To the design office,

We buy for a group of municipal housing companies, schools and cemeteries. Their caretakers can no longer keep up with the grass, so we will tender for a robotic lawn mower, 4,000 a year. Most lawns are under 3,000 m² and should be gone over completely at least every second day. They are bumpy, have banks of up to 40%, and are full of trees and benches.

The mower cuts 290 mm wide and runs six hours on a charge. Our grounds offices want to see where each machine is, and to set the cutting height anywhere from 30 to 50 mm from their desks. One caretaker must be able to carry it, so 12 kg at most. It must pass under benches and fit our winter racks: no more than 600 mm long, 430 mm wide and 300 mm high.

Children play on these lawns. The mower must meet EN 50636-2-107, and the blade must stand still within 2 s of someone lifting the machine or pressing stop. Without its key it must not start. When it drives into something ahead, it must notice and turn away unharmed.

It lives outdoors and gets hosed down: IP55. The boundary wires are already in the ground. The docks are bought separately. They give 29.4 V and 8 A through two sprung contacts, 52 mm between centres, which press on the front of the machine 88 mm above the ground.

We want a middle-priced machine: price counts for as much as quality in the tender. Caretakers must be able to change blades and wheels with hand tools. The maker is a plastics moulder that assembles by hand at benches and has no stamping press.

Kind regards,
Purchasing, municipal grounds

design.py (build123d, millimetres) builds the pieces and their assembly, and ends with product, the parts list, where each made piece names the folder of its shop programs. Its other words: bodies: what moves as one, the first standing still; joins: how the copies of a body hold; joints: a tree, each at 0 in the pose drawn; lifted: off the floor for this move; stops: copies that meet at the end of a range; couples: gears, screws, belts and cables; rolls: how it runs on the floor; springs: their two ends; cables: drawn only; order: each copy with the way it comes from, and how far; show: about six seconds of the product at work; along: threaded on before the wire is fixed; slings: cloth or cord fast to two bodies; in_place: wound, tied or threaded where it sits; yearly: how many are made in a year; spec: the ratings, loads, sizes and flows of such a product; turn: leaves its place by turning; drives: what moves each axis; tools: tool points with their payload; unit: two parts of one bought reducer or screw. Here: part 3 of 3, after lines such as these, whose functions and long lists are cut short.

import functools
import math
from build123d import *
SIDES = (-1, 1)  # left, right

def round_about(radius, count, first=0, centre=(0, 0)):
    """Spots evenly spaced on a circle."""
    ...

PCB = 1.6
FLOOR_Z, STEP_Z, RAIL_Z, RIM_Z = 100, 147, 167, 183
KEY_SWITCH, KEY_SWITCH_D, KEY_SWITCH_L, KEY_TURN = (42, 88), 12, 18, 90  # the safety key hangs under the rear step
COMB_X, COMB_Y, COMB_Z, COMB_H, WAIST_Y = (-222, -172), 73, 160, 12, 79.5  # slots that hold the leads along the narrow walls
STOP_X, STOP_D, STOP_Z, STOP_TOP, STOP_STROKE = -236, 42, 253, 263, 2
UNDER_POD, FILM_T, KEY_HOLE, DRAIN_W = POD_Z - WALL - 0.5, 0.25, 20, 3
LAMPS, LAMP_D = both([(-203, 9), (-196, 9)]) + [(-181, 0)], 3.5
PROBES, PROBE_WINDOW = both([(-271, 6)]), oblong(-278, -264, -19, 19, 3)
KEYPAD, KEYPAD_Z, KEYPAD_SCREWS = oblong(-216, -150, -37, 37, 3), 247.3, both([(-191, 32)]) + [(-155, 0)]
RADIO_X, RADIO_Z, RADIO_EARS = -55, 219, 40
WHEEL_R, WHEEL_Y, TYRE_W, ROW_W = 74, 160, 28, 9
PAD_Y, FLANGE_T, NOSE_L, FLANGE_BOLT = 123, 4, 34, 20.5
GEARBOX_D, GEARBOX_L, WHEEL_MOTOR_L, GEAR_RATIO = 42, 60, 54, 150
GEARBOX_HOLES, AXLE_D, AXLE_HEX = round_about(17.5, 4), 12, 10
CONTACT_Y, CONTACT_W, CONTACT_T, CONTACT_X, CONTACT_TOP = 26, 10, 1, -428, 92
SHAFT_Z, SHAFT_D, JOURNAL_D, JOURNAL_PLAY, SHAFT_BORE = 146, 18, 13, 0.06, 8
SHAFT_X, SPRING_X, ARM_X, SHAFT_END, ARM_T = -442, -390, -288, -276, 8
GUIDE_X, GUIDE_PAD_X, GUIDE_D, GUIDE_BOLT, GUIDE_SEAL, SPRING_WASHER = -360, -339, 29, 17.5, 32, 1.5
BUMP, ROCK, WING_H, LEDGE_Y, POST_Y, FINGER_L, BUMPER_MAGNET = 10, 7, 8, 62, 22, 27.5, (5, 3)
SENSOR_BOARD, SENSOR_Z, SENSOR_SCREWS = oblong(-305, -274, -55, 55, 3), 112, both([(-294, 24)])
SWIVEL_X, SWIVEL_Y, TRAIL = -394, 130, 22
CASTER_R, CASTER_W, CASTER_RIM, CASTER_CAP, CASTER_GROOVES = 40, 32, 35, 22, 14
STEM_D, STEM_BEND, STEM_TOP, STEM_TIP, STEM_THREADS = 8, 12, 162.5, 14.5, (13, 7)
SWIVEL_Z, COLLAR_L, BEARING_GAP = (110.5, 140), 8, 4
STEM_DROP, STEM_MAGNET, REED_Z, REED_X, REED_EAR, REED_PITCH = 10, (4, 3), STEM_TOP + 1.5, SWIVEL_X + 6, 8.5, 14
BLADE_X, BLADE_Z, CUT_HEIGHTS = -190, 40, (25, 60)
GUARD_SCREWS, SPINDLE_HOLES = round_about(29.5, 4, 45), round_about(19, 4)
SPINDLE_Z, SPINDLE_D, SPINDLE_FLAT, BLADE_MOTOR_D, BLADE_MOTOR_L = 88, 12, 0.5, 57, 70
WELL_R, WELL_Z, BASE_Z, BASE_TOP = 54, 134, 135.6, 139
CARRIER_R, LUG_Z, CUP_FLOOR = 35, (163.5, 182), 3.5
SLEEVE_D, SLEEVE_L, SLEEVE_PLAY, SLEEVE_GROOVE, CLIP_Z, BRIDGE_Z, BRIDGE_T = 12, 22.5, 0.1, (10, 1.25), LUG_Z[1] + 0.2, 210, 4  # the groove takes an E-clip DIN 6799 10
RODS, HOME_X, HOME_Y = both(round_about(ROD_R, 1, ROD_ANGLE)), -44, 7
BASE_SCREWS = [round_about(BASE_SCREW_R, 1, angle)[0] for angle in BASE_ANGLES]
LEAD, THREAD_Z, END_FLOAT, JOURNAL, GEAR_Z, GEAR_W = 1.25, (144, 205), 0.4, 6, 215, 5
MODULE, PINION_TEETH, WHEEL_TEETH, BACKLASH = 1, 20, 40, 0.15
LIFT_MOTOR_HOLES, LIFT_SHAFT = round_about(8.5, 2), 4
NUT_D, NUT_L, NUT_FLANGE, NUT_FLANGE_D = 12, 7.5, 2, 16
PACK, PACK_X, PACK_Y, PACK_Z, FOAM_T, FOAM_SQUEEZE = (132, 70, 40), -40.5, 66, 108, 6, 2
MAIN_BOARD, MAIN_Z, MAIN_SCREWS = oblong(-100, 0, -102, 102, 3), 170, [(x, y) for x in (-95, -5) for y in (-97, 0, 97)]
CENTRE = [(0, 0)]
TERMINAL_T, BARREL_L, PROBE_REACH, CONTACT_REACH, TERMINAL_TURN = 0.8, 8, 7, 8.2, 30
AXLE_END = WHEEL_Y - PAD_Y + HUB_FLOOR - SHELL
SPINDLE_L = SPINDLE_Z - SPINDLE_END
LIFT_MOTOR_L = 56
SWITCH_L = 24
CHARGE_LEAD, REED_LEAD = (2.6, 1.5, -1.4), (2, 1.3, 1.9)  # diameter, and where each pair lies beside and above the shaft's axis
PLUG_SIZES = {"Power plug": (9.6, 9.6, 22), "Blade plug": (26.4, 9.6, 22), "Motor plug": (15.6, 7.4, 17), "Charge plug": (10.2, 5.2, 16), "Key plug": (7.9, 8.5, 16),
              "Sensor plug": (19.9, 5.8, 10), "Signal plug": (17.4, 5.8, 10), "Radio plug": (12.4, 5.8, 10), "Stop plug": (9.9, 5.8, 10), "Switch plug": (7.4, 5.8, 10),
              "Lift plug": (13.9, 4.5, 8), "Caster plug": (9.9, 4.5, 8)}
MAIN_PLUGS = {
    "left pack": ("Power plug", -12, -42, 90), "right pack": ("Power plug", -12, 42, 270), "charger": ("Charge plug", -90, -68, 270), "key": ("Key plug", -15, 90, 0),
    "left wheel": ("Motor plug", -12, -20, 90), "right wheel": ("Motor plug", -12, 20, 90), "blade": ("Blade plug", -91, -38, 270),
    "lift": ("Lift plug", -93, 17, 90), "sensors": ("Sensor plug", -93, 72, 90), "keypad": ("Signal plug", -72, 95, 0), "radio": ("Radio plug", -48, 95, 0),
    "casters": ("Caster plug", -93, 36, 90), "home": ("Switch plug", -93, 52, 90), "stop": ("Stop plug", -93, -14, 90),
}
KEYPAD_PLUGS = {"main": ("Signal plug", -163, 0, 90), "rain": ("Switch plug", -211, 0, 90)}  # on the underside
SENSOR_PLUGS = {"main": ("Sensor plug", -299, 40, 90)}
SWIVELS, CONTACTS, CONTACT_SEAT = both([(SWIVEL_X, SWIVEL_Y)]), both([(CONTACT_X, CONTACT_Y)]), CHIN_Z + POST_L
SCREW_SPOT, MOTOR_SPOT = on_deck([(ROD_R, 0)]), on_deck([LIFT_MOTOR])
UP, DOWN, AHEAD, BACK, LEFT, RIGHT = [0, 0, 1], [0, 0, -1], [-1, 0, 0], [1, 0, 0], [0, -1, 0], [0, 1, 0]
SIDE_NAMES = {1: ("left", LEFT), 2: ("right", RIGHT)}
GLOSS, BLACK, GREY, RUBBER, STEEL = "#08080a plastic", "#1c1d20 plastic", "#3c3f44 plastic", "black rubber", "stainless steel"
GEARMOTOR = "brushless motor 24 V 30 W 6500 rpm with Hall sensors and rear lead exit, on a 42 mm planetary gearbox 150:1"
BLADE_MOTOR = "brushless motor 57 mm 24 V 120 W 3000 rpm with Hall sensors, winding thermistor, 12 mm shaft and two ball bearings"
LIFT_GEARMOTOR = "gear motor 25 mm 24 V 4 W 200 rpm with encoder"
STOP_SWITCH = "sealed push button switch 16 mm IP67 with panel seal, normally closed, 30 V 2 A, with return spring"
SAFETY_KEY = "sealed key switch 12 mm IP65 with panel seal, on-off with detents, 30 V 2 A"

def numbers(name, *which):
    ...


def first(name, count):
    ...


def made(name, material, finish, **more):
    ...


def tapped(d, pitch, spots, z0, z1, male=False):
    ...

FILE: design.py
def stem_threads(side):
    tip = [TRAIL, side * STEM_TIP, CASTER_R]
    return tapped(STEM_D, 1.25, CENTRE, STEM_TOP, STEM_TOP - STEM_THREADS[0], True) + [{"male": True, "d": STEM_D, "pitch": 1.25, "from": tip, "to": [TRAIL, side * (STEM_TIP - STEM_THREADS[1]), CASTER_R]}]


def put(copies, way=None, travel=30):
    return {"put": copies if isinstance(copies, list) else [copies], **({"from": way, "travel": travel} if way else {})}


def group(name, *steps):
    return {"group": name, "steps": list(steps)}


def inward(way):
    return [-v for v in way]


def drive_steps(n):
    side, out = SIDE_NAMES[n]
    four = range(4 * n - 3, 4 * n + 1)
    return [group(f"{side} flange", put(f"Wheel flange-{n}"), put([f"Wheel bearing inner-{n}", f"Wheel bearing outer-{n}"], out, 40)),
            group(f"{side} drive", put([f"Wheel gearbox-{n}", f"Wheel shaft-{n}", f"Wheel stator-{n}", f"Wheel rotor-{n}"]), put(f"@{side} flange", out, 60), put(numbers("Gearbox washer", *four), out, 40), put(numbers("Gearbox screw", *four), out, 45),
                  put(f"Wheel seal-{n}", out, 35), put(f"Flange O-ring-{n}", inward(out), 120)),
            put(f"@{side} drive", out, 125), put(numbers("Flange screw", *four), out)]


def wheel_steps(n):
    side, out = SIDE_NAMES[n]
    return [group(f"{side} wheel", put(f"Wheel disc-{n}"), put(f"Tyre-{n}", inward(out), 35)), put(f"@{side} wheel", out), put(f"Wheel washer-{n}", out), put(f"Wheel screw-{n}", out), put(f"Wheel cap-{n}", out)]


def caster_steps(n):
    side, out = SIDE_NAMES[n]
    bearing = lambda k: [f"Caster bearing inner-{k}", f"Caster bearing outer-{k}"]
    return [group(f"{side} caster wheel", put(f"Caster hub-{n}"), put(f"Caster tyre-{n}", inward(out), 40), put(bearing(2 * n - 1), inward(out)), put(f"Caster spacer-{n}", out), put(bearing(2 * n), out)),
            group(f"{side} caster", put(f"{side.title()} stem-1"), put(f"Stem magnet-{n}", UP), put(f"Collar-{n}", UP, 70), put(f"Collar-{n + 2}", out, 40), put(numbers("Collar screw", n, n + 2), BACK),
                   put(f"@{side} caster wheel", out, 40), put(f"Axle nut-{n}", out), put(f"Caster cap-{n}", out)),
            put(f"@{side} caster", DOWN, 75), put(f"Stem nut-{n}", UP)]


def plug_end(name, plugs=MAIN_PLUGS, z=MAIN_Z + PCB, way=1, off=0):
    kind, x, y, _ = plugs[name]
    return ((x, y + off, z + way * PLUG_SIZES[kind][2]), [0, 0, -way])


def cable(d, finish, *points):
    """Points are (place, direction) on the chassis, or (body, place, direction)."""
    return {"d": d, "finish": finish, "through": [[p[0], list(p[1]), p[2]] if len(p) == 3 else ["chassis", list(p[0]), p[1]] for p in points]}


def leaving(end):
    return end[0], inward(end[1])

def charge_lead(side, finish):
    d, y, z = CHARGE_LEAD[0], side * CHARGE_LEAD[1], SHAFT_Z + CHARGE_LEAD[2]
    barrel = round_about(CONTACT_REACH, 1, 180 + side * TERMINAL_TURN, (CONTACT_X, side * CONTACT_Y))[0]
    return cable(d, finish, ("bumper", (*barrel, CONTACT_SEAT + BARREL_L), UP), ("bumper", (-432, side * 28, 145), UP), ("bumper", (-441, side * 25, 156.5), [-1, -0.5 * side, 0]),
                 ("bumper", (-452.3, side * 11, 149), [0, -side, -0.6]), ("bumper", (SHAFT_X - 2, y, z), BACK), ("bumper", (SHAFT_END, y, z), BACK),
                 ((-253, y, 170), UP), ((-256, -28, 188 + y), LEFT), ((-250, -60, 174 + y), [0.6, -1, -0.6]), *(((x, -COMB_Y, COMB_Z + 3.4 + y), BACK) for x in COMB_X),
                 ((-135, -70 + y, 183 + y), [1, 0, 1]), ((-103, -68 + y, 201), BACK), plug_end("charger", off=y))


def reed_lead(side):
    d, y, z = REED_LEAD[0], side * REED_LEAD[1], SHAFT_Z + REED_LEAD[2]
    in_bumper = [((REED_X - 12, side * SWIVEL_Y, REED_Z + 3), AHEAD), ((-410, side * 116, 165), [-0.3, -side, -0.1]), ((-429, side * 62, 163), [-0.35, -side, 0]), ((-443, side * 26, 161.5), [-0.5, -side, -0.1]),
                 ((-451.5, side * 8, 155), [0, -side, -1]), ((SHAFT_X - 2, y, z), BACK), ((SHAFT_END, y, z), BACK)]
    return cable(d, "grey rubber", *(("bumper", *point) for point in in_bumper), ((-259, y, 170), UP), ((-261, 28, 188 - y), RIGHT), ((-250, 60, 178 - y), [0.6, 1, -0.6]),
                 *(((x, COMB_Y, COMB_Z + 9 - y), BACK) for x in COMB_X), ((-135, 62, 181 - y), [1, -0.8, 0.6]), ((-103, 36 + y, 190), BACK), plug_end("casters", off=y))


ON_BOARDS = {"Main board-1": [*first("Power plug", 2), *first("Motor plug", 2), *(f"{kind} plug-1" for kind in ("Signal", "Switch", "Blade", "Charge", "Key", "Sensor", "Radio", "Stop", "Lift", "Caster"))],
             "Sensor board-1": ["Sensor plug-2"], "Keypad board-1": ["Signal plug-2", "Switch plug-2"]}
PLUG_PARTS = {"Power plug": "Mini-Fit Jr header and plug, 4 poles, 9 A", "Blade plug": "Mini-Fit Jr header and plug, 12 poles, 9 A", "Motor plug": "Micro-Fit header and plug, 8 poles, 8 A",
              "Charge plug": "XT30 header and plug, 2 poles, 15 A", "Key plug": "JST VH header and plug, 2 poles, 10 A",
              **{f"{name} plug": f"JST XH header and plug, {poles} poles, 3 A" for name, poles in (("Sensor", 7), ("Signal", 6), ("Radio", 4), ("Stop", 3), ("Switch", 2))},
              **{f"{name} plug": f"JST PH header and plug, {poles} poles, 2 A" for name, poles in (("Lift", 6), ("Caster", 4))}}
LOCKED = [("Boss screw-1", "Blade rotor-1"), *((screw, "Blade boss-1") for screw in ["Boss set screw-1", *first("Blade screw", 4)]), *zip(first("Wheel screw", 2), first("Wheel shaft", 2)),
          *zip(first("Axle nut", 2), ("Left stem-1", "Right stem-1")), *zip(first("Collar screw", 4), first("Collar", 4)), ("Arm screw-1", "Bumper shaft-1")]
LIFT_RANGE = [height - BLADE_Z for height in CUT_HEIGHTS]
MOTOR_END = PAD_Y - GEARBOX_L - WHEEL_MOTOR_L
UNDER_KEYPAD = dict(plugs=KEYPAD_PLUGS, z=KEYPAD_Z - PCB, way=-1)

product = {
    "name": "Robotic lawn mower, 290 mm cut",
    "yearly": 4000,
    "pieces": {
        **made("Tub", "ASA", BLACK), **made("Lid", "ASA", GLOSS), **made("Cover", "ASA", GLOSS), **made("Stop cap", "ASA", "#d81e28 plastic"),
        **made("Key film", "PET", GREY, flexible=True), **made("Key overlay", "PET", GREY), **made("Tray", "ASA", BLACK), **made("Pack foam", "foam", "dark grey foam"),
        **made("Main board", "FR4", "green plastic"), **made("Keypad board", "FR4", "green plastic"), **made("Sensor board", "FR4", "green plastic"),
        **made("Wheel flange", "PA6-GF30", BLACK), **made("Wheel disc", "PP-GF30", BLACK), **made("Tyre", "rubber NR", RUBBER), **made("Wheel cap", "TPE", BLACK, flexible=True),
        **made("Bumper base", "ASA", BLACK), **made("Bumper top", "ASA", "#2a2c30 plastic"), **made("Charge contact", "stainless steel 304", STEEL), **made("Contact post", "brass C360", "nickel"),
        **made("Bumper shaft", "stainless steel 420", STEEL), **made("Shaft clamp", "stainless steel 304", STEEL), **made("Bumper guide", "PA6-GF30", BLACK),
        **made("Bumper spring", "stainless steel 304", STEEL), **made("Bumper bellows", "rubber EPDM", RUBBER), **made("Sensor arm", "aluminium 6061-T6", "aluminium"),
        **made("Left stem", "stainless steel 304", STEEL, threads=stem_threads(-1)), **made("Right stem", "stainless steel 304", STEEL, threads=stem_threads(1)),
        **made("Bush", "acetal (POM)", "white plastic"), **made("Collar", "stainless steel 303", STEEL), **made("Caster spacer", "aluminium 6061-T6", "aluminium"),
        **made("Caster hub", "PA6", BLACK), **made("Caster tyre", "rubber NR", RUBBER), **made("Caster cap", "TPE", BLACK, flexible=True),
        **made("Deck bellows", "rubber EPDM", RUBBER), **made("Lift base", "PA6-GF30", BLACK), **made("Lift bridge", "PA6-GF30", BLACK), **made("Carrier", "PA6-GF30", BLACK),
        **made("Guide rod", "stainless steel 303", STEEL), **made("Guide sleeve", "acetal (POM)", "white plastic"), **made("Lift wheel", "acetal (POM)", "white plastic"), **made("Lift pinion", "PA6", "white plastic"),
        **made("Lead screw", "stainless steel 303", STEEL, threads=tapped(8, LEAD, CENTRE, *THREAD_Z, True)), **made("Lead nut", "brass C360", "brass", threads=tapped(8, LEAD, CENTRE, -NUT_FLANGE, NUT_L - 0.5)),
        **made("Guard", "PP", BLACK), **made("Blade boss", "aluminium 6061-T6", "aluminium"), **made("Blade", "stainless steel 420", STEEL),
        "Wheel gearbox": {"bought": GEARMOTOR, "material": "steel", "finish": "zinc steel", "grams": 270, "threads": tapped(4, 0.7, GEARBOX_HOLES, 0, -8)},
        "Wheel shaft": {"bought": GEARMOTOR, "material": "steel", "finish": STEEL, "grams": 190, "threads": tapped(5, 0.8, CENTRE, AXLE_END, AXLE_END - 15)},
        "Wheel stator": {"bought": GEARMOTOR, "material": "steel", "finish": "aluminium", "grams": 260},
        "Wheel rotor": {"bought": GEARMOTOR, "material": "steel", "finish": STEEL, "grams": 70},
        "Blade stator": {"bought": BLADE_MOTOR, "material": "steel", "finish": "aluminium", "grams": 680, "threads": tapped(4, 0.7, SPINDLE_HOLES, 0, -8)},
        "Blade rotor": {"bought": BLADE_MOTOR, "material": "steel", "finish": STEEL, "grams": 250, "threads": tapped(4, 0.7, CENTRE, SPINDLE_L, SPINDLE_L - 11)},
        "Lift motor": {"bought": LIFT_GEARMOTOR, "material": "steel", "finish": "zinc steel", "grams": 95, "threads": tapped(3, 0.5, LIFT_MOTOR_HOLES, 0, -5)},
        "Lift motor shaft": {"bought": LIFT_GEARMOTOR, "material": "steel", "finish": STEEL, "grams": 4},
        "Battery pack": {"bought": "lithium-ion battery pack 25.9 V 7 Ah, 7S2P, with protection board and thermistor", "material": "PVC", "finish": "blue plastic", "grams": 800},
        "Radio module": {"bought": "GPS, GSM and Bluetooth module with antennas, 12 V 1 W", "material": "ABS", "finish": GREY, "grams": 45},
        "Home sensor": {"bought": "potted reed sensor 24 x 8 x 6", "material": "PBT-GF30", "finish": GREY, "grams": 3},
        "Lift sensor": {"bought": "potted reed sensor with flange 24 x 16 x 6, normally open, 10 W", "material": "PBT-GF30", "finish": GREY, "grams": 4},
        "Key switch": {"bought": SAFETY_KEY, "material": "zinc", "finish": "nickel", "grams": 9, "threads": tapped(KEY_SWITCH_D, 1, CENTRE, 0, -10, True)},
        "Key barrel": {"bought": SAFETY_KEY, "material": "brass", "finish": "nickel", "grams": 6},
        "Key switch nut": {"bought": "panel nut M12 x 1", "material": "brass", "finish": "nickel", "grams": 1.2, "threads": tapped(KEY_SWITCH_D, 1, CENTRE, 0, 2.5)},
        "Shaft bush": {"bought": "slide and rotary ball bush 13 x 23 x 32, sealed", "material": "steel", "finish": STEEL, "grams": 45},
        "Spring washer": {"bought": "shim ring DIN 988 14 x 20 x 1.5", "material": "stainless steel 304", "finish": STEEL, "grams": 1.9},
        "Stop switch": {"bought": STOP_SWITCH, "material": "PA6", "finish": BLACK, "grams": 12, "threads": tapped(16, 1, CENTRE, 0, -14, True)},
        "Stop plunger": {"bought": STOP_SWITCH, "material": "PA6", "finish": BLACK, "grams": 2},
        "Switch nut": {"bought": "panel nut M16 x 1", "material": "brass", "finish": "nickel", "grams": 3, "threads": tapped(16, 1, CENTRE, 0, 3)},
        **{name: {"bought": part, "material": "PA6", "finish": "white plastic", "grams": 3} for name, part in PLUG_PARTS.items()},
        "Rim seal": {"bought": "silicone seal cord 3.5 mm, spliced to a ring", "material": "silicone", "finish": "white rubber", "grams": 14},
        "Vent": {"bought": "snap-in vent plug with PTFE membrane, for a 5 mm hole", "material": "PA6", "finish": "white plastic", "grams": 0.3},
        **{name: {"bought": "bonded seal washer M4, 4.1 x 7 x 1, steel and NBR", "material": "steel", "finish": "zinc steel", "grams": 0.2} for name in ("Gearbox washer", "Blade motor washer")},
        "Lead seal": {"bought": "four-hole cable grommet for an 8 mm bore", "material": "silicone", "finish": "white rubber", "grams": 0.5},
        **{name: {"bought": f"crimped ring terminal M{d}, bent at a right angle", "material": "brass", "finish": "nickel", "grams": 0.6} for name, d in (("Probe terminal", 3), ("Contact terminal", 4))},
        **{name: {"bought": f"push-on retaining ring for a {d} mm shaft", "material": "stainless steel 304", "finish": STEEL, "grams": 0.3} for name, d in (("Wheel ring", JOURNAL), ("Pinion ring", LIFT_SHAFT))},
        "Light pipe": {"bought": "light pipe 3 mm", "material": "PC", "finish": "clear", "grams": 0.1},
        "Wheel seal": {"bought": "radial shaft seal 12 x 22 x 5", "material": "rubber NBR", "finish": RUBBER, "grams": 3},
        "Spindle seal": {"bought": "radial shaft seal 12 x 22 x 7", "material": "rubber NBR", "finish": RUBBER, "grams": 4},
        **{name: {"bought": "cable tie, black PA6", "material": "PA6", "finish": BLACK, "grams": 1} for name in ("Front tie", "Rear tie", "Deck tie")},
        **{f"{name} {part}": {"bought": f"BEARING {size}-2RS", "material": "steel", "finish": STEEL, "grams": grams * share}
           for name, size, grams in (("Wheel bearing", 6801, 6), ("Caster bearing", 608, 12), ("Screw bearing", 686, 3)) for part, share in (("inner", 0.25), ("outer", 0.75))},
        **{name: {"bought": size, "finish": STEEL} for size, names in {
            "TAPPING 3.5x16": ("Lid screw", "Bumper screw", "Lift base screw", "Bridge screw"), "TAPPING 3.5x19": ("Clamp screw",),
            "TAPPING 3.5x13": ("Cover screw", "Radio screw", "Tray screw", "Flange screw", "Guide screw", "Guard screw"),
            "TAPPING 2.9x9.5": ("Keypad screw", "Main board screw", "Sensor board screw", "Lift sensor screw"),
            "ISO4762 M4x10": ("Gearbox screw", "Blade motor screw"), "ISO4762 M2.5x10": ("Arm screw",), "ISO7380 M4x8": ("Contact screw",), "ISO10642 M4x10": ("Rod screw",),
            "ISO7380 M3x8": ("Rain probe",), "ISO10642 M3x8": ("Lift motor screw",), "ISO7380 M4x20": ("Boss screw",), "ISO7380 M5x12": ("Blade screw",), "ISO7380 M5x16": ("Wheel screw",),
            "ISO4026 M5x6": ("Boss set screw",), "ISO4026 M4x4": ("Collar screw",), "ISO4032 M3": ("Probe nut",), "ISO4035 M8": ("Axle nut",), "ISO7040 M8": ("Stem nut",),
            "ISO7089 M5": ("Wheel washer",), "DIN6799 10": ("Sleeve clip",), "MAGNET 4x3": ("Stem magnet",), "MAGNET 5x3": ("Bumper magnet",), "MAGNET 6x3": ("Home magnet",)}.items() for name in names},
        "Sealing washer": {"bought": "NYLON M4"}, "Probe washer": {"bought": "NYLON M3"}, "Vent O-ring": {"bought": "ORING 6x1"}, "Flange O-ring": {"bought": "ORING 45x2"}, "Guide O-ring": {"bought": "ORING 32x2"},
    },
    "bodies": {
        "chassis": ["Tub-1"],
        **{f"{side} wheel": [f"{name}-{n}" for name in ("Wheel shaft", "Wheel bearing inner", "Wheel disc", "Tyre", "Wheel washer", "Wheel screw", "Wheel cap")] for n, (side, _) in SIDE_NAMES.items()},
        **{f"{side} rotor": [f"Wheel rotor-{n}"] for n, (side, _) in SIDE_NAMES.items()},
        "bumper": ["Bumper base-1", "Bumper top-1", "Bumper shaft-1", "Shaft clamp-1", "Lead seal-1", *first("Clamp screw", 2), "Sensor arm-1", "Bumper magnet-1", "Arm screw-1", "Front tie-1", *first("Bumper screw", 4), *first("Bush", 4),
                   *first("Charge contact", 2), *first("Contact post", 2), *first("Contact screw", 4), *first("Contact terminal", 2), *first("Lift sensor", 2), *first("Lift sensor screw", 4)],
        **{f"{side} stem": [f"{side.title()} stem-1", *(f"{name}-{n}" for name in ("Stem nut", "Stem magnet", "Caster spacer", "Axle nut")), *numbers("Collar", n, n + 2), *numbers("Collar screw", n, n + 2), *numbers("Caster bearing inner", 2 * n - 1, 2 * n)] for n, (side, _) in SIDE_NAMES.items()},
        **{f"{side} caster": [f"Caster hub-{n}", f"Caster tyre-{n}", f"Caster cap-{n}", *numbers("Caster bearing outer", 2 * n - 1, 2 * n)] for n, (side, _) in SIDE_NAMES.items()},
        "deck": ["Carrier-1", "Lead nut-1", "Home magnet-1", "Spindle seal-1", "Blade stator-1", "Deck tie-1", "Guard-1", *first("Guide sleeve", 2), *first("Sleeve clip", 2), *first("Blade motor washer", 4), *first("Blade motor screw", 4), *first("Guard screw", 4)],
        "blade": ["Blade rotor-1", "Blade boss-1", "Boss set screw-1", "Boss screw-1", "Blade-1", *first("Blade screw", 4)],
        "lead screw": ["Lead screw-1", "Lift wheel-1", "Wheel ring-1", *first("Screw bearing inner", 2)],
        "lift pinion": ["Lift motor shaft-1", "Lift pinion-1", "Pinion ring-1"],
        "stop button": ["Stop plunger-1", "Stop cap-1"],
        "key": ["Key barrel-1"],
    },
    "joins": [
        ["Vent-1", "Tub-1", "snap"], ["Lead seal-1", "Bumper shaft-1", "press"], *[[pipe, "Lid-1", "glue"] for pipe in first("Light pipe", len(LAMPS))],
        ["Key film-1", "Lid-1", "glue"], ["Key overlay-1", "Key film-1", "glue"], ["Home sensor-1", "Lift base-1", "glue"], ["Stop cap-1", "Stop plunger-1", "glue"],
        *[[plug_copy, board_copy, "solder"] for board_copy, plugs in ON_BOARDS.items() for plug_copy in plugs],
        *[[f"Pack foam-{n}", f"Battery pack-{n}", "glue"] for n in SIDE_NAMES],
        # Retaining compound (Loctite 641, with activator, cured on the bench) keeps each wheel bearing from creeping on its shaft
        *[[f"Wheel bearing inner-{n}", f"Wheel shaft-{n}", "glue"] for n in SIDE_NAMES],
        *[[f"{a}-{n}", f"{b}-{n}", "press"] for n in SIDE_NAMES for a, b in (("Wheel bearing outer", "Wheel flange"), ("Wheel seal", "Wheel flange"),
                                                                              ("Tyre", "Wheel disc"), ("Wheel cap", "Wheel disc"), ("Caster tyre", "Caster hub"), ("Caster cap", "Caster hub"))],
        *[[f"Caster bearing outer-{k}", f"Caster hub-{(k + 1) // 2}", "press"] for k in (1, 2, 3, 4)],
        *[[bush_copy, "Bumper base-1", "press"] for bush_copy in first("Bush", 4)],
        *[[bush_copy, "Bumper guide-1", "press"] for bush_copy in first("Shaft bush", 2)],
        *[[f"Stem magnet-{n}", f"{side.title()} stem-1", "glue"] for n, (side, _) in SIDE_NAMES.items()],
        ["Bumper magnet-1", "Sensor arm-1", "glue"], ["Home magnet-1", "Carrier-1", "glue"], ["Lead nut-1", "Carrier-1", "press"], ["Spindle seal-1", "Carrier-1", "press"],
        *[[inner, "Lead screw-1", "press"] for inner in first("Screw bearing inner", 2)],
        ["Lift wheel-1", "Lead screw-1", "press"], ["Lift pinion-1", "Lift motor shaft-1", "press"], ["Wheel ring-1", "Lead screw-1", "press"], ["Pinion ring-1", "Lift motor shaft-1", "press"],
        ["Bumper bellows-1", "Bumper guide-1", "press"], ["Rear tie-1", "Bumper bellows-1", "tie"],
        # Thread adhesive locks the screws and nuts that turn with a wheel, the blade or the bumper
        *[[screw, host, "glue"] for screw, host in LOCKED],
    ],
    "joints": [
        *[{"name": f"{side} wheel", "type": "hinge", "on": "chassis", "moves": f"{side} wheel", "at": [0, out[1] * WHEEL_Y, WHEEL_R], "axis": LEFT} for side, out in SIDE_NAMES.values()],
        *[{"name": f"{side} rotor", "type": "hinge", "on": "chassis", "moves": f"{side} rotor", "at": [0, out[1] * (PAD_Y - GEARBOX_L), WHEEL_R], "axis": LEFT} for side, out in SIDE_NAMES.values()],
        {"name": "height", "type": "slide", "on": "chassis", "moves": "deck", "at": [BLADE_X, 0, LUG_Z[0]], "axis": UP, "range": LIFT_RANGE},
        {"name": "lead screw", "type": "hinge", "on": "chassis", "moves": "lead screw", "at": [*SCREW_SPOT[0], GEAR_Z], "axis": UP},
        {"name": "lift pinion", "type": "hinge", "on": "chassis", "moves": "lift pinion", "at": [*MOTOR_SPOT[0], GEAR_Z], "axis": UP},
        {"name": "blade", "type": "hinge", "on": "deck", "moves": "blade", "at": [BLADE_X, 0, SPINDLE_Z], "axis": UP},
        # The bumper rocks over uneven ground with all four wheels down; on a level floor only lifting the mower lets it
        {"name": "bumper", "type": "turn-slide", "on": "chassis", "moves": "bumper", "at": [GUIDE_X, 0, SHAFT_Z], "axis": BACK, "range": {"slide": [0, BUMP], "turn": [-ROCK, ROCK]}, "lifted": True},
        *[{"name": f"{side} swivel", "type": "turn-slide", "on": "bumper", "moves": f"{side} stem", "at": [SWIVEL_X, out[1] * SWIVEL_Y, SWIVEL_Z[0]], "axis": UP,
           "range": {"slide": [-STEM_DROP, 0], "turn": [-180, 180]}, "lifted": True} for side, out in SIDE_NAMES.values()],
        *[{"name": f"{side} caster", "type": "hinge", "on": f"{side} stem", "moves": f"{side} caster", "at": [SWIVEL_X + TRAIL, out[1] * SWIVEL_Y, CASTER_R], "axis": LEFT} for side, out in SIDE_NAMES.values()],
        {"name": "stop", "type": "slide", "on": "chassis", "moves": "stop button", "at": [STOP_X, 0, STOP_Z], "axis": DOWN, "range": [0, STOP_STROKE]},
        {"name": "key", "type": "hinge", "on": "chassis", "moves": "key", "at": [*KEY_SWITCH, STEP_Z], "axis": UP, "range": [0, KEY_TURN]},
    ],
    "stops": [
        {"joint": "height", "at": LIFT_RANGE[0], "between": ["Guide sleeve-1", "Lift base-1"]}, {"joint": "height", "at": LIFT_RANGE[1], "between": ["Guide sleeve-1", "Lift bridge-1"]},
        {"joint": "bumper.slide", "at": 0, "between": ["Sensor arm-1", "Bumper guide-1"]}, {"joint": "bumper.slide", "at": BUMP, "between": ["Sensor arm-1", "Tub-1"]},
        *[{"joint": "bumper.turn", "at": side * ROCK, "between": ["Sensor arm-1", "Tub-1"]} for side in SIDES],
        *[{"joint": f"{side} swivel.slide", "at": end, "between": pair} for n, (side, _) in SIDE_NAMES.items()
          for end, pair in ((0, [f"Collar-{n}", f"Bush-{n}"]), (-STEM_DROP, [f"Stem nut-{n}", f"Bush-{n + 2}"]))],
        *[{"joint": "stop", "at": end, "between": ["Stop plunger-1", "Stop switch-1"]} for end in (0, STOP_STROKE)],
    ],
    "couples": [
        *[{"follows": f"{side} rotor", "drive": f"{side} wheel", "ratio": GEAR_RATIO, "between": [f"Wheel rotor-{n}", f"Wheel shaft-{n}"], "unit": True} for n, (side, _) in SIDE_NAMES.items()],
        {"follows": "lead screw", "drive": "height", "ratio": -360 / LEAD, "between": ["Lead screw-1", "Lead nut-1"]},
        {"follows": "lift pinion", "drive": "lead screw", "ratio": -WHEEL_TEETH / PINION_TEETH, "between": ["Lift pinion-1", "Lift wheel-1"]},
    ],
    "drives": [
        # 0.044 N m x 150 x 0.7; 0.12 N m x 2 through an M8 screw at 0.125; the blade motor is direct. The peaks are those of the peak currents below
        *[{"joint": f"{side} wheel", "by": [f"Wheel stator-{n}", f"Wheel rotor-{n}"], "rated": 4.5, "peak": 7.5, "speed": 260} for n, (side, _) in SIDE_NAMES.items()],
        {"joint": "height", "by": ["Lift motor-1", "Lift motor shaft-1"], "rated": 150, "peak": 210, "speed": 2},
        {"joint": "blade", "by": ["Blade stator-1", "Blade rotor-1"], "rated": 0.38, "peak": 0.6, "speed": 18000},
    ],
    "tools": [{"on": "Blade-1", "at": [BLADE_X, 0, BLADE_Z], "payload_kg": 0}],
    "rolls": {"along": AHEAD, "wheels": [[f"{side} {kind}", f"{tyre}-{n}"] for kind, tyre in (("wheel", "Tyre"), ("caster", "Caster tyre")) for n, (side, _) in SIDE_NAMES.items()]},
    "springs": [{"copy": "Bumper spring-1", "from": ["bumper", [SPRING_X, 0, SHAFT_Z]], "to": ["chassis", [GUIDE_X - SPRING_WASHER, 0, SHAFT_Z]]}],
    "slings": [["Bumper bellows-1", "chassis", "bumper"], ["Deck bellows-1", "chassis", "deck"]],
    # Rails: 25.9 V, 20 A from the two packs, each behind a 10 A fuse. They are charged at 29.4 V, 8 A through the chin contacts, a fuse, a shunt and two transistors, which the processor opens when they are full, hot or cold.
    #   Drive rail 25.9 V, 14 A at the peak, through the 30 A relay K1. Through a 2 A fuse and the key switch: 12 V, 1 A from the step-down converter; 3.3 V, 0.1 A from the 12 V.
    # With the key out nothing is fed, and the relay can't close.
    # Stop switch and both lift sensors lie in series, two cores each. An open one, or a silent processor, clears the latch that holds K1; only a new start sets it again.
    #   The processor reads the same chain and shuts the bridges as a second way; it checks at each start that the drive rail was dead. The accelerometer senses tilt.
    # At rest K1 puts a resistor of 0.82 ohm across the drive rail, into which the motors brake through their bridges' diodes, with no supply or processor:
    #   the blade starts at 18 A, and on a bank of 45% the wheels only creep. The diodes leave the blade a slow coast, so 0.6 s after a stop or lift
    #   the processor turns on the three low transistors of its bridge, which run from the 12 V: the shorted windings bring it to rest within 2 s.
    # Before the mower backs up, the processor stops the blade and waits until its Hall sensors report a standstill.
    # Wheel motors, 1.5 A, limited to 2.5 A by a shunt and comparator each, and their Hall sensors: a bridge chip each, eight-core leads from the motors' rear ends.
    # Blade motor, 5 A, 8 A peak, its Hall sensors and its thermistor, by which the current is cut back from 90 C: six transistors and a shunt, nine cores, two poles to a phase;
    #   its lead arches over the lift bridge, left of the post, with slack for the lift.
    # Lift motor, 0.3 A, limited to 0.43 A, and its encoder: a bridge chip, two wires and a four-core lead. Home sensor: processor input, two cores.
    # Boundary coils and bumper Hall sensors: sensor board, six cores. Keys, lamps and rain probes: keypad board, six cores. Radio module: serial port, 12 V.
    # The charge and lift sensor leads are threaded through the bumper's shaft and grommet before their plugs are fitted, and stay with the shaft.
    "cables": [
        *[cable(5, "red rubber", ((19, side * 42, PACK_Z + PACK[2] - 0.3), UP), ((19, side * 42, 193.5), UP), ((3.5, side * 42, 209), AHEAD), plug_end(f"{name} pack")) for side, name in zip(SIDES, ("left", "right"))],
        *[cable(5, RUBBER, ((-side * 10, side * MOTOR_END, WHEEL_R + 8), [0, -side, 0]), ((-side * 10, side * (MOTOR_END - 15), WHEEL_R + 23), UP), ((19, side * 20, 150), UP), ((19, side * 20, 188.5), UP),
                ((3.5, side * 20, 204), AHEAD), plug_end(f"{name} wheel")) for side, name in zip(SIDES, ("left", "right"))],
        cable(6, RUBBER, ("deck", (BLADE_X - 12, 7, SPINDLE_Z + BLADE_MOTOR_L), UP), ((-189, -20, 218), [1, -1, 0.5]), ((-147, -40, 221.5), [1, -0.1, 0]),
              ((-118, -40, 221.5), BACK), plug_end("blade")),
        *[cable(d, finish, ((MOTOR_SPOT[0][0] + 9, MOTOR_SPOT[0][1] + off, BRIDGE_Z - LIFT_MOTOR_L + 3), BACK), ((-116, 24 + off, 172), UP), ((-105, 17 + off, 192), BACK), plug_end("lift", off=off))
          for d, finish, off in ((1.6, "red rubber", -4), (1.6, RUBBER, -2), (3, "grey rubber", 2))],
        cable(2.4, "grey rubber", ((BLADE_X + HOME_X, HOME_Y + 12, BASE_TOP + 2), RIGHT), ((-238, 42, 155), [-0.2, 1, 0.5]), *(((x, COMB_Y, COMB_Z + 1.4), BACK) for x in COMB_X), ((-135, 64, 166), [1, -0.5, 0.5]), ((-104, 52, 193), BACK), plug_end("home")),
        cable(3.5, "grey rubber", leaving(plug_end("main", SENSOR_PLUGS, SENSOR_Z + PCB)), ((-297, 47, 155), [0.3, 0.4, 1]), ((-272, 66, 167), [1, 0.4, 0]), *(((x, COMB_Y, COMB_Z + 4.6), BACK) for x in COMB_X), ((-140, 74, 169), [1, 0, 0.4]), ((-105, 72, 194), BACK), plug_end("sensors")),
        charge_lead(-1, "red rubber"), charge_lead(1, RUBBER), *map(reed_lead, SIDES),
        cable(3.5, "red rubber", ((*KEY_SWITCH, STEP_Z + KEY_SWITCH_L), UP), ((28, 88, 196), [-1, 0, 0.6]), ((-2, 90, 201), AHEAD), plug_end("key")),
        cable(3.5, "grey rubber", leaving(plug_end("main", **UNDER_KEYPAD)), ((-180, 12, 222), [-1, 1, -0.5]), ((-182, 66, 217), [0.5, 1, 0]), ((-125, 78, 215), [1, 0.3, 0]), ((-86, 95, 198), [1, 0, -0.2]), plug_end("keypad")),
        cable(3, "grey rubber", ((RADIO_X - 8, -32, RADIO_Z - 7), LEFT), ((-76, -56, 215), AHEAD), ((-89, -36, 219), RIGHT), ((-87, 35, 217), RIGHT), ((-62, 84, 207), [1, 0.8, -0.5]), plug_end("radio")),
        cable(3, "yellow rubber", ((STOP_X, 0, STOP_Z - SWITCH_L), DOWN), ((-231, -18, 211), [0.3, -1, -0.2]), ((-208, -60, 205), [1, -0.8, 0]), ((-163, -73, 204), BACK),
              ((-128, -50, 202), [1, 1, 0]), ((-105, -25, 199), [1, 1, -0.2]), plug_end("stop")),
        *[cable(1.4, "blue rubber", ((x + PROBE_REACH, y, UNDER_POD - BARREL_L), DOWN), ((STOP_X, 2.4 * y, 232), BACK), ((-218, y / 2, 228), BACK), plug_end("rain", off=y / 5, **UNDER_KEYPAD)) for x, y in PROBES],
    ],
    "order": [
        put("Tub-1"), group("vent", put("Vent-1"), put("Vent O-ring-1", DOWN, 15)), put("@vent", UP, 45), put(["Key switch-1", "Key barrel-1"], DOWN), put("Key switch nut-1", UP, 45),
        group("sensor board", put("Sensor board-1"), put(ON_BOARDS["Sensor board-1"], UP)), put("@sensor board", UP, 80), put(first("Sensor board screw", 2), UP, 80),
        group("guide", put("Bumper guide-1"), put("Shaft bush-1", AHEAD, 40), put("Shaft bush-2", BACK, 40), put("Guide O-ring-1", BACK, 60)), put("@guide", AHEAD, 70), put(first("Guide screw", 4), AHEAD),
        *drive_steps(1), *drive_steps(2),
        put("Deck bellows-1", UP, 115),
        group("lift frame", put("Lift base-1"), put(first("Guide rod", 2), UP), put(first("Rod screw", 2), DOWN), put("Home sensor-1", UP)),
        put("@lift frame", UP, 60), put(first("Lift base screw", len(BASE_SCREWS)), UP, 90),
        group("lead screw", put("Lead screw-1"), put(["Screw bearing inner-2", "Screw bearing outer-2"], UP)),
        group("carrier", put("Carrier-1"), put(first("Guide sleeve", 2), DOWN), put(first("Sleeve clip", 2), BACK, 16), put("Lead nut-1", DOWN), put("Home magnet-1", DOWN), put("Spindle seal-1", DOWN),
              put(["Blade stator-1", "Blade rotor-1"], UP, 135), put(first("Blade motor washer", 4), DOWN), put(first("Blade motor screw", 4), DOWN),
              put("@lead screw", UP, 50), put(["Screw bearing inner-1", "Screw bearing outer-1"], DOWN, 75)),
        put("@carrier", UP, 165), {"put": ["Deck tie-1"], "in_place": "tied"},
        group("bridge", put("Lift bridge-1"), put(["Lift motor-1", "Lift motor shaft-1"], DOWN), put(first("Lift motor screw", 2), UP), put("Lift pinion-1", UP), put("Pinion ring-1", UP)),
        put("@bridge", UP, 75), put(numbers("Rod screw", 3, 4), UP), put(first("Bridge screw", 2), UP), put("Lift wheel-1", UP), put("Wheel ring-1", UP),
        group("arm", put("Sensor arm-1"), put("Bumper magnet-1", DOWN)),
        group("bumper", put("Bumper base-1"), put(first("Bush", 2), DOWN), put(numbers("Bush", 3, 4), UP), put(first("Charge contact", 2), [-1, 0, -1]), put(first("Contact post", 2), UP, 90), put(first("Contact screw", 2), DOWN),
              put(first("Contact terminal", 2), UP, 85), put(numbers("Contact screw", 3, 4), UP, 85),
              *caster_steps(1), *caster_steps(2), group("shaft", put("Bumper shaft-1"), put("Lead seal-1", AHEAD)), put("@shaft", UP), put("Shaft clamp-1", UP), put(first("Clamp screw", 2), UP),
              group("bumper top", put("Bumper top-1"), put(first("Lift sensor", 2), DOWN), put(first("Lift sensor screw", 4), DOWN)), put("@bumper top", UP, 35), put(first("Bumper screw", 4), DOWN, 85),
              put("Bumper spring-1", BACK, 120), put("Spring washer-1", BACK, 95), put("Bumper bellows-1", BACK, 135)),
        put("@bumper", AHEAD, 95), put("@arm", UP, 75), put("Arm screw-1", UP, 45), {"put": ["Front tie-1", "Rear tie-1"], "in_place": "tied"},
        put(first("Battery pack", 2), UP, 85), put(first("Pack foam", 2), UP, 45), put("Tray-1", UP, 45), put(first("Tray screw", 4), UP, 45),
        group("main board", put("Main board-1"), put(ON_BOARDS["Main board-1"], UP)), put("@main board", UP), put(first("Main board screw", 6), UP), put("Rim seal-1", UP, 50),
        group("lid", put("Lid-1"), put(first("Light pipe", len(LAMPS)), UP), put("Key film-1", UP), put("Key overlay-1", UP), put(["Stop switch-1", "Stop plunger-1"], UP, 35), put("Switch nut-1", DOWN, 75), put("Stop cap-1", UP),
              put(first("Probe washer", 2), UP), put(first("Rain probe", 2), UP), put(first("Probe terminal", 2), DOWN, 75), put(first("Probe nut", 2), DOWN, 75),
              group("keypad", put("Keypad board-1"), put(ON_BOARDS["Keypad board-1"], DOWN)), put("@keypad", DOWN, 70), put(first("Keypad screw", 3), DOWN, 75), put("Radio module-1", DOWN, 45), put(first("Radio screw", 2), DOWN, 50),
              put("Cover-1", UP, 65), put(first("Sealing washer", 6), DOWN, 55), put(first("Cover screw", 6), DOWN, 65)),
        put("@lid", UP, 50), put(first("Lid screw", 14), DOWN, 40),
        put("Blade boss-1", DOWN, 35), put("Boss screw-1", DOWN, 45), put("Boss set screw-1", BACK, 20),
        put("Guard-1", DOWN, 55), put(first("Guard screw", 4), DOWN, 65), put("Blade-1", DOWN), put(first("Blade screw", 4), DOWN, 35),
        *wheel_steps(1), *wheel_steps(2),
    ],
    "show": [
        {"move": {"height": LIFT_RANGE[1]}, "seconds": 1}, {"move": {"height": LIFT_RANGE[0], "blade": 720}, "seconds": 1.2},
        {"move": {"roll": 350, "blade": 3600}, "seconds": 2, "steady": True}, {"move": {"bumper.slide": BUMP, "blade": 3960}, "seconds": 0.3},
        {"move": {"bumper.slide": 0, "roll": 150, "left swivel.turn": 180, "right swivel.turn": -180}, "seconds": 1.2},
        {"move": {"stop": STOP_STROKE}, "seconds": 0.4}, {"move": {"stop": 0}, "seconds": 0.3},
    ],
    "spec": {"size": [534, 386, 263], "grams": 10000, "volts": 25.9, "watts": 43, "ip": 55, "run_hours": 6},
}
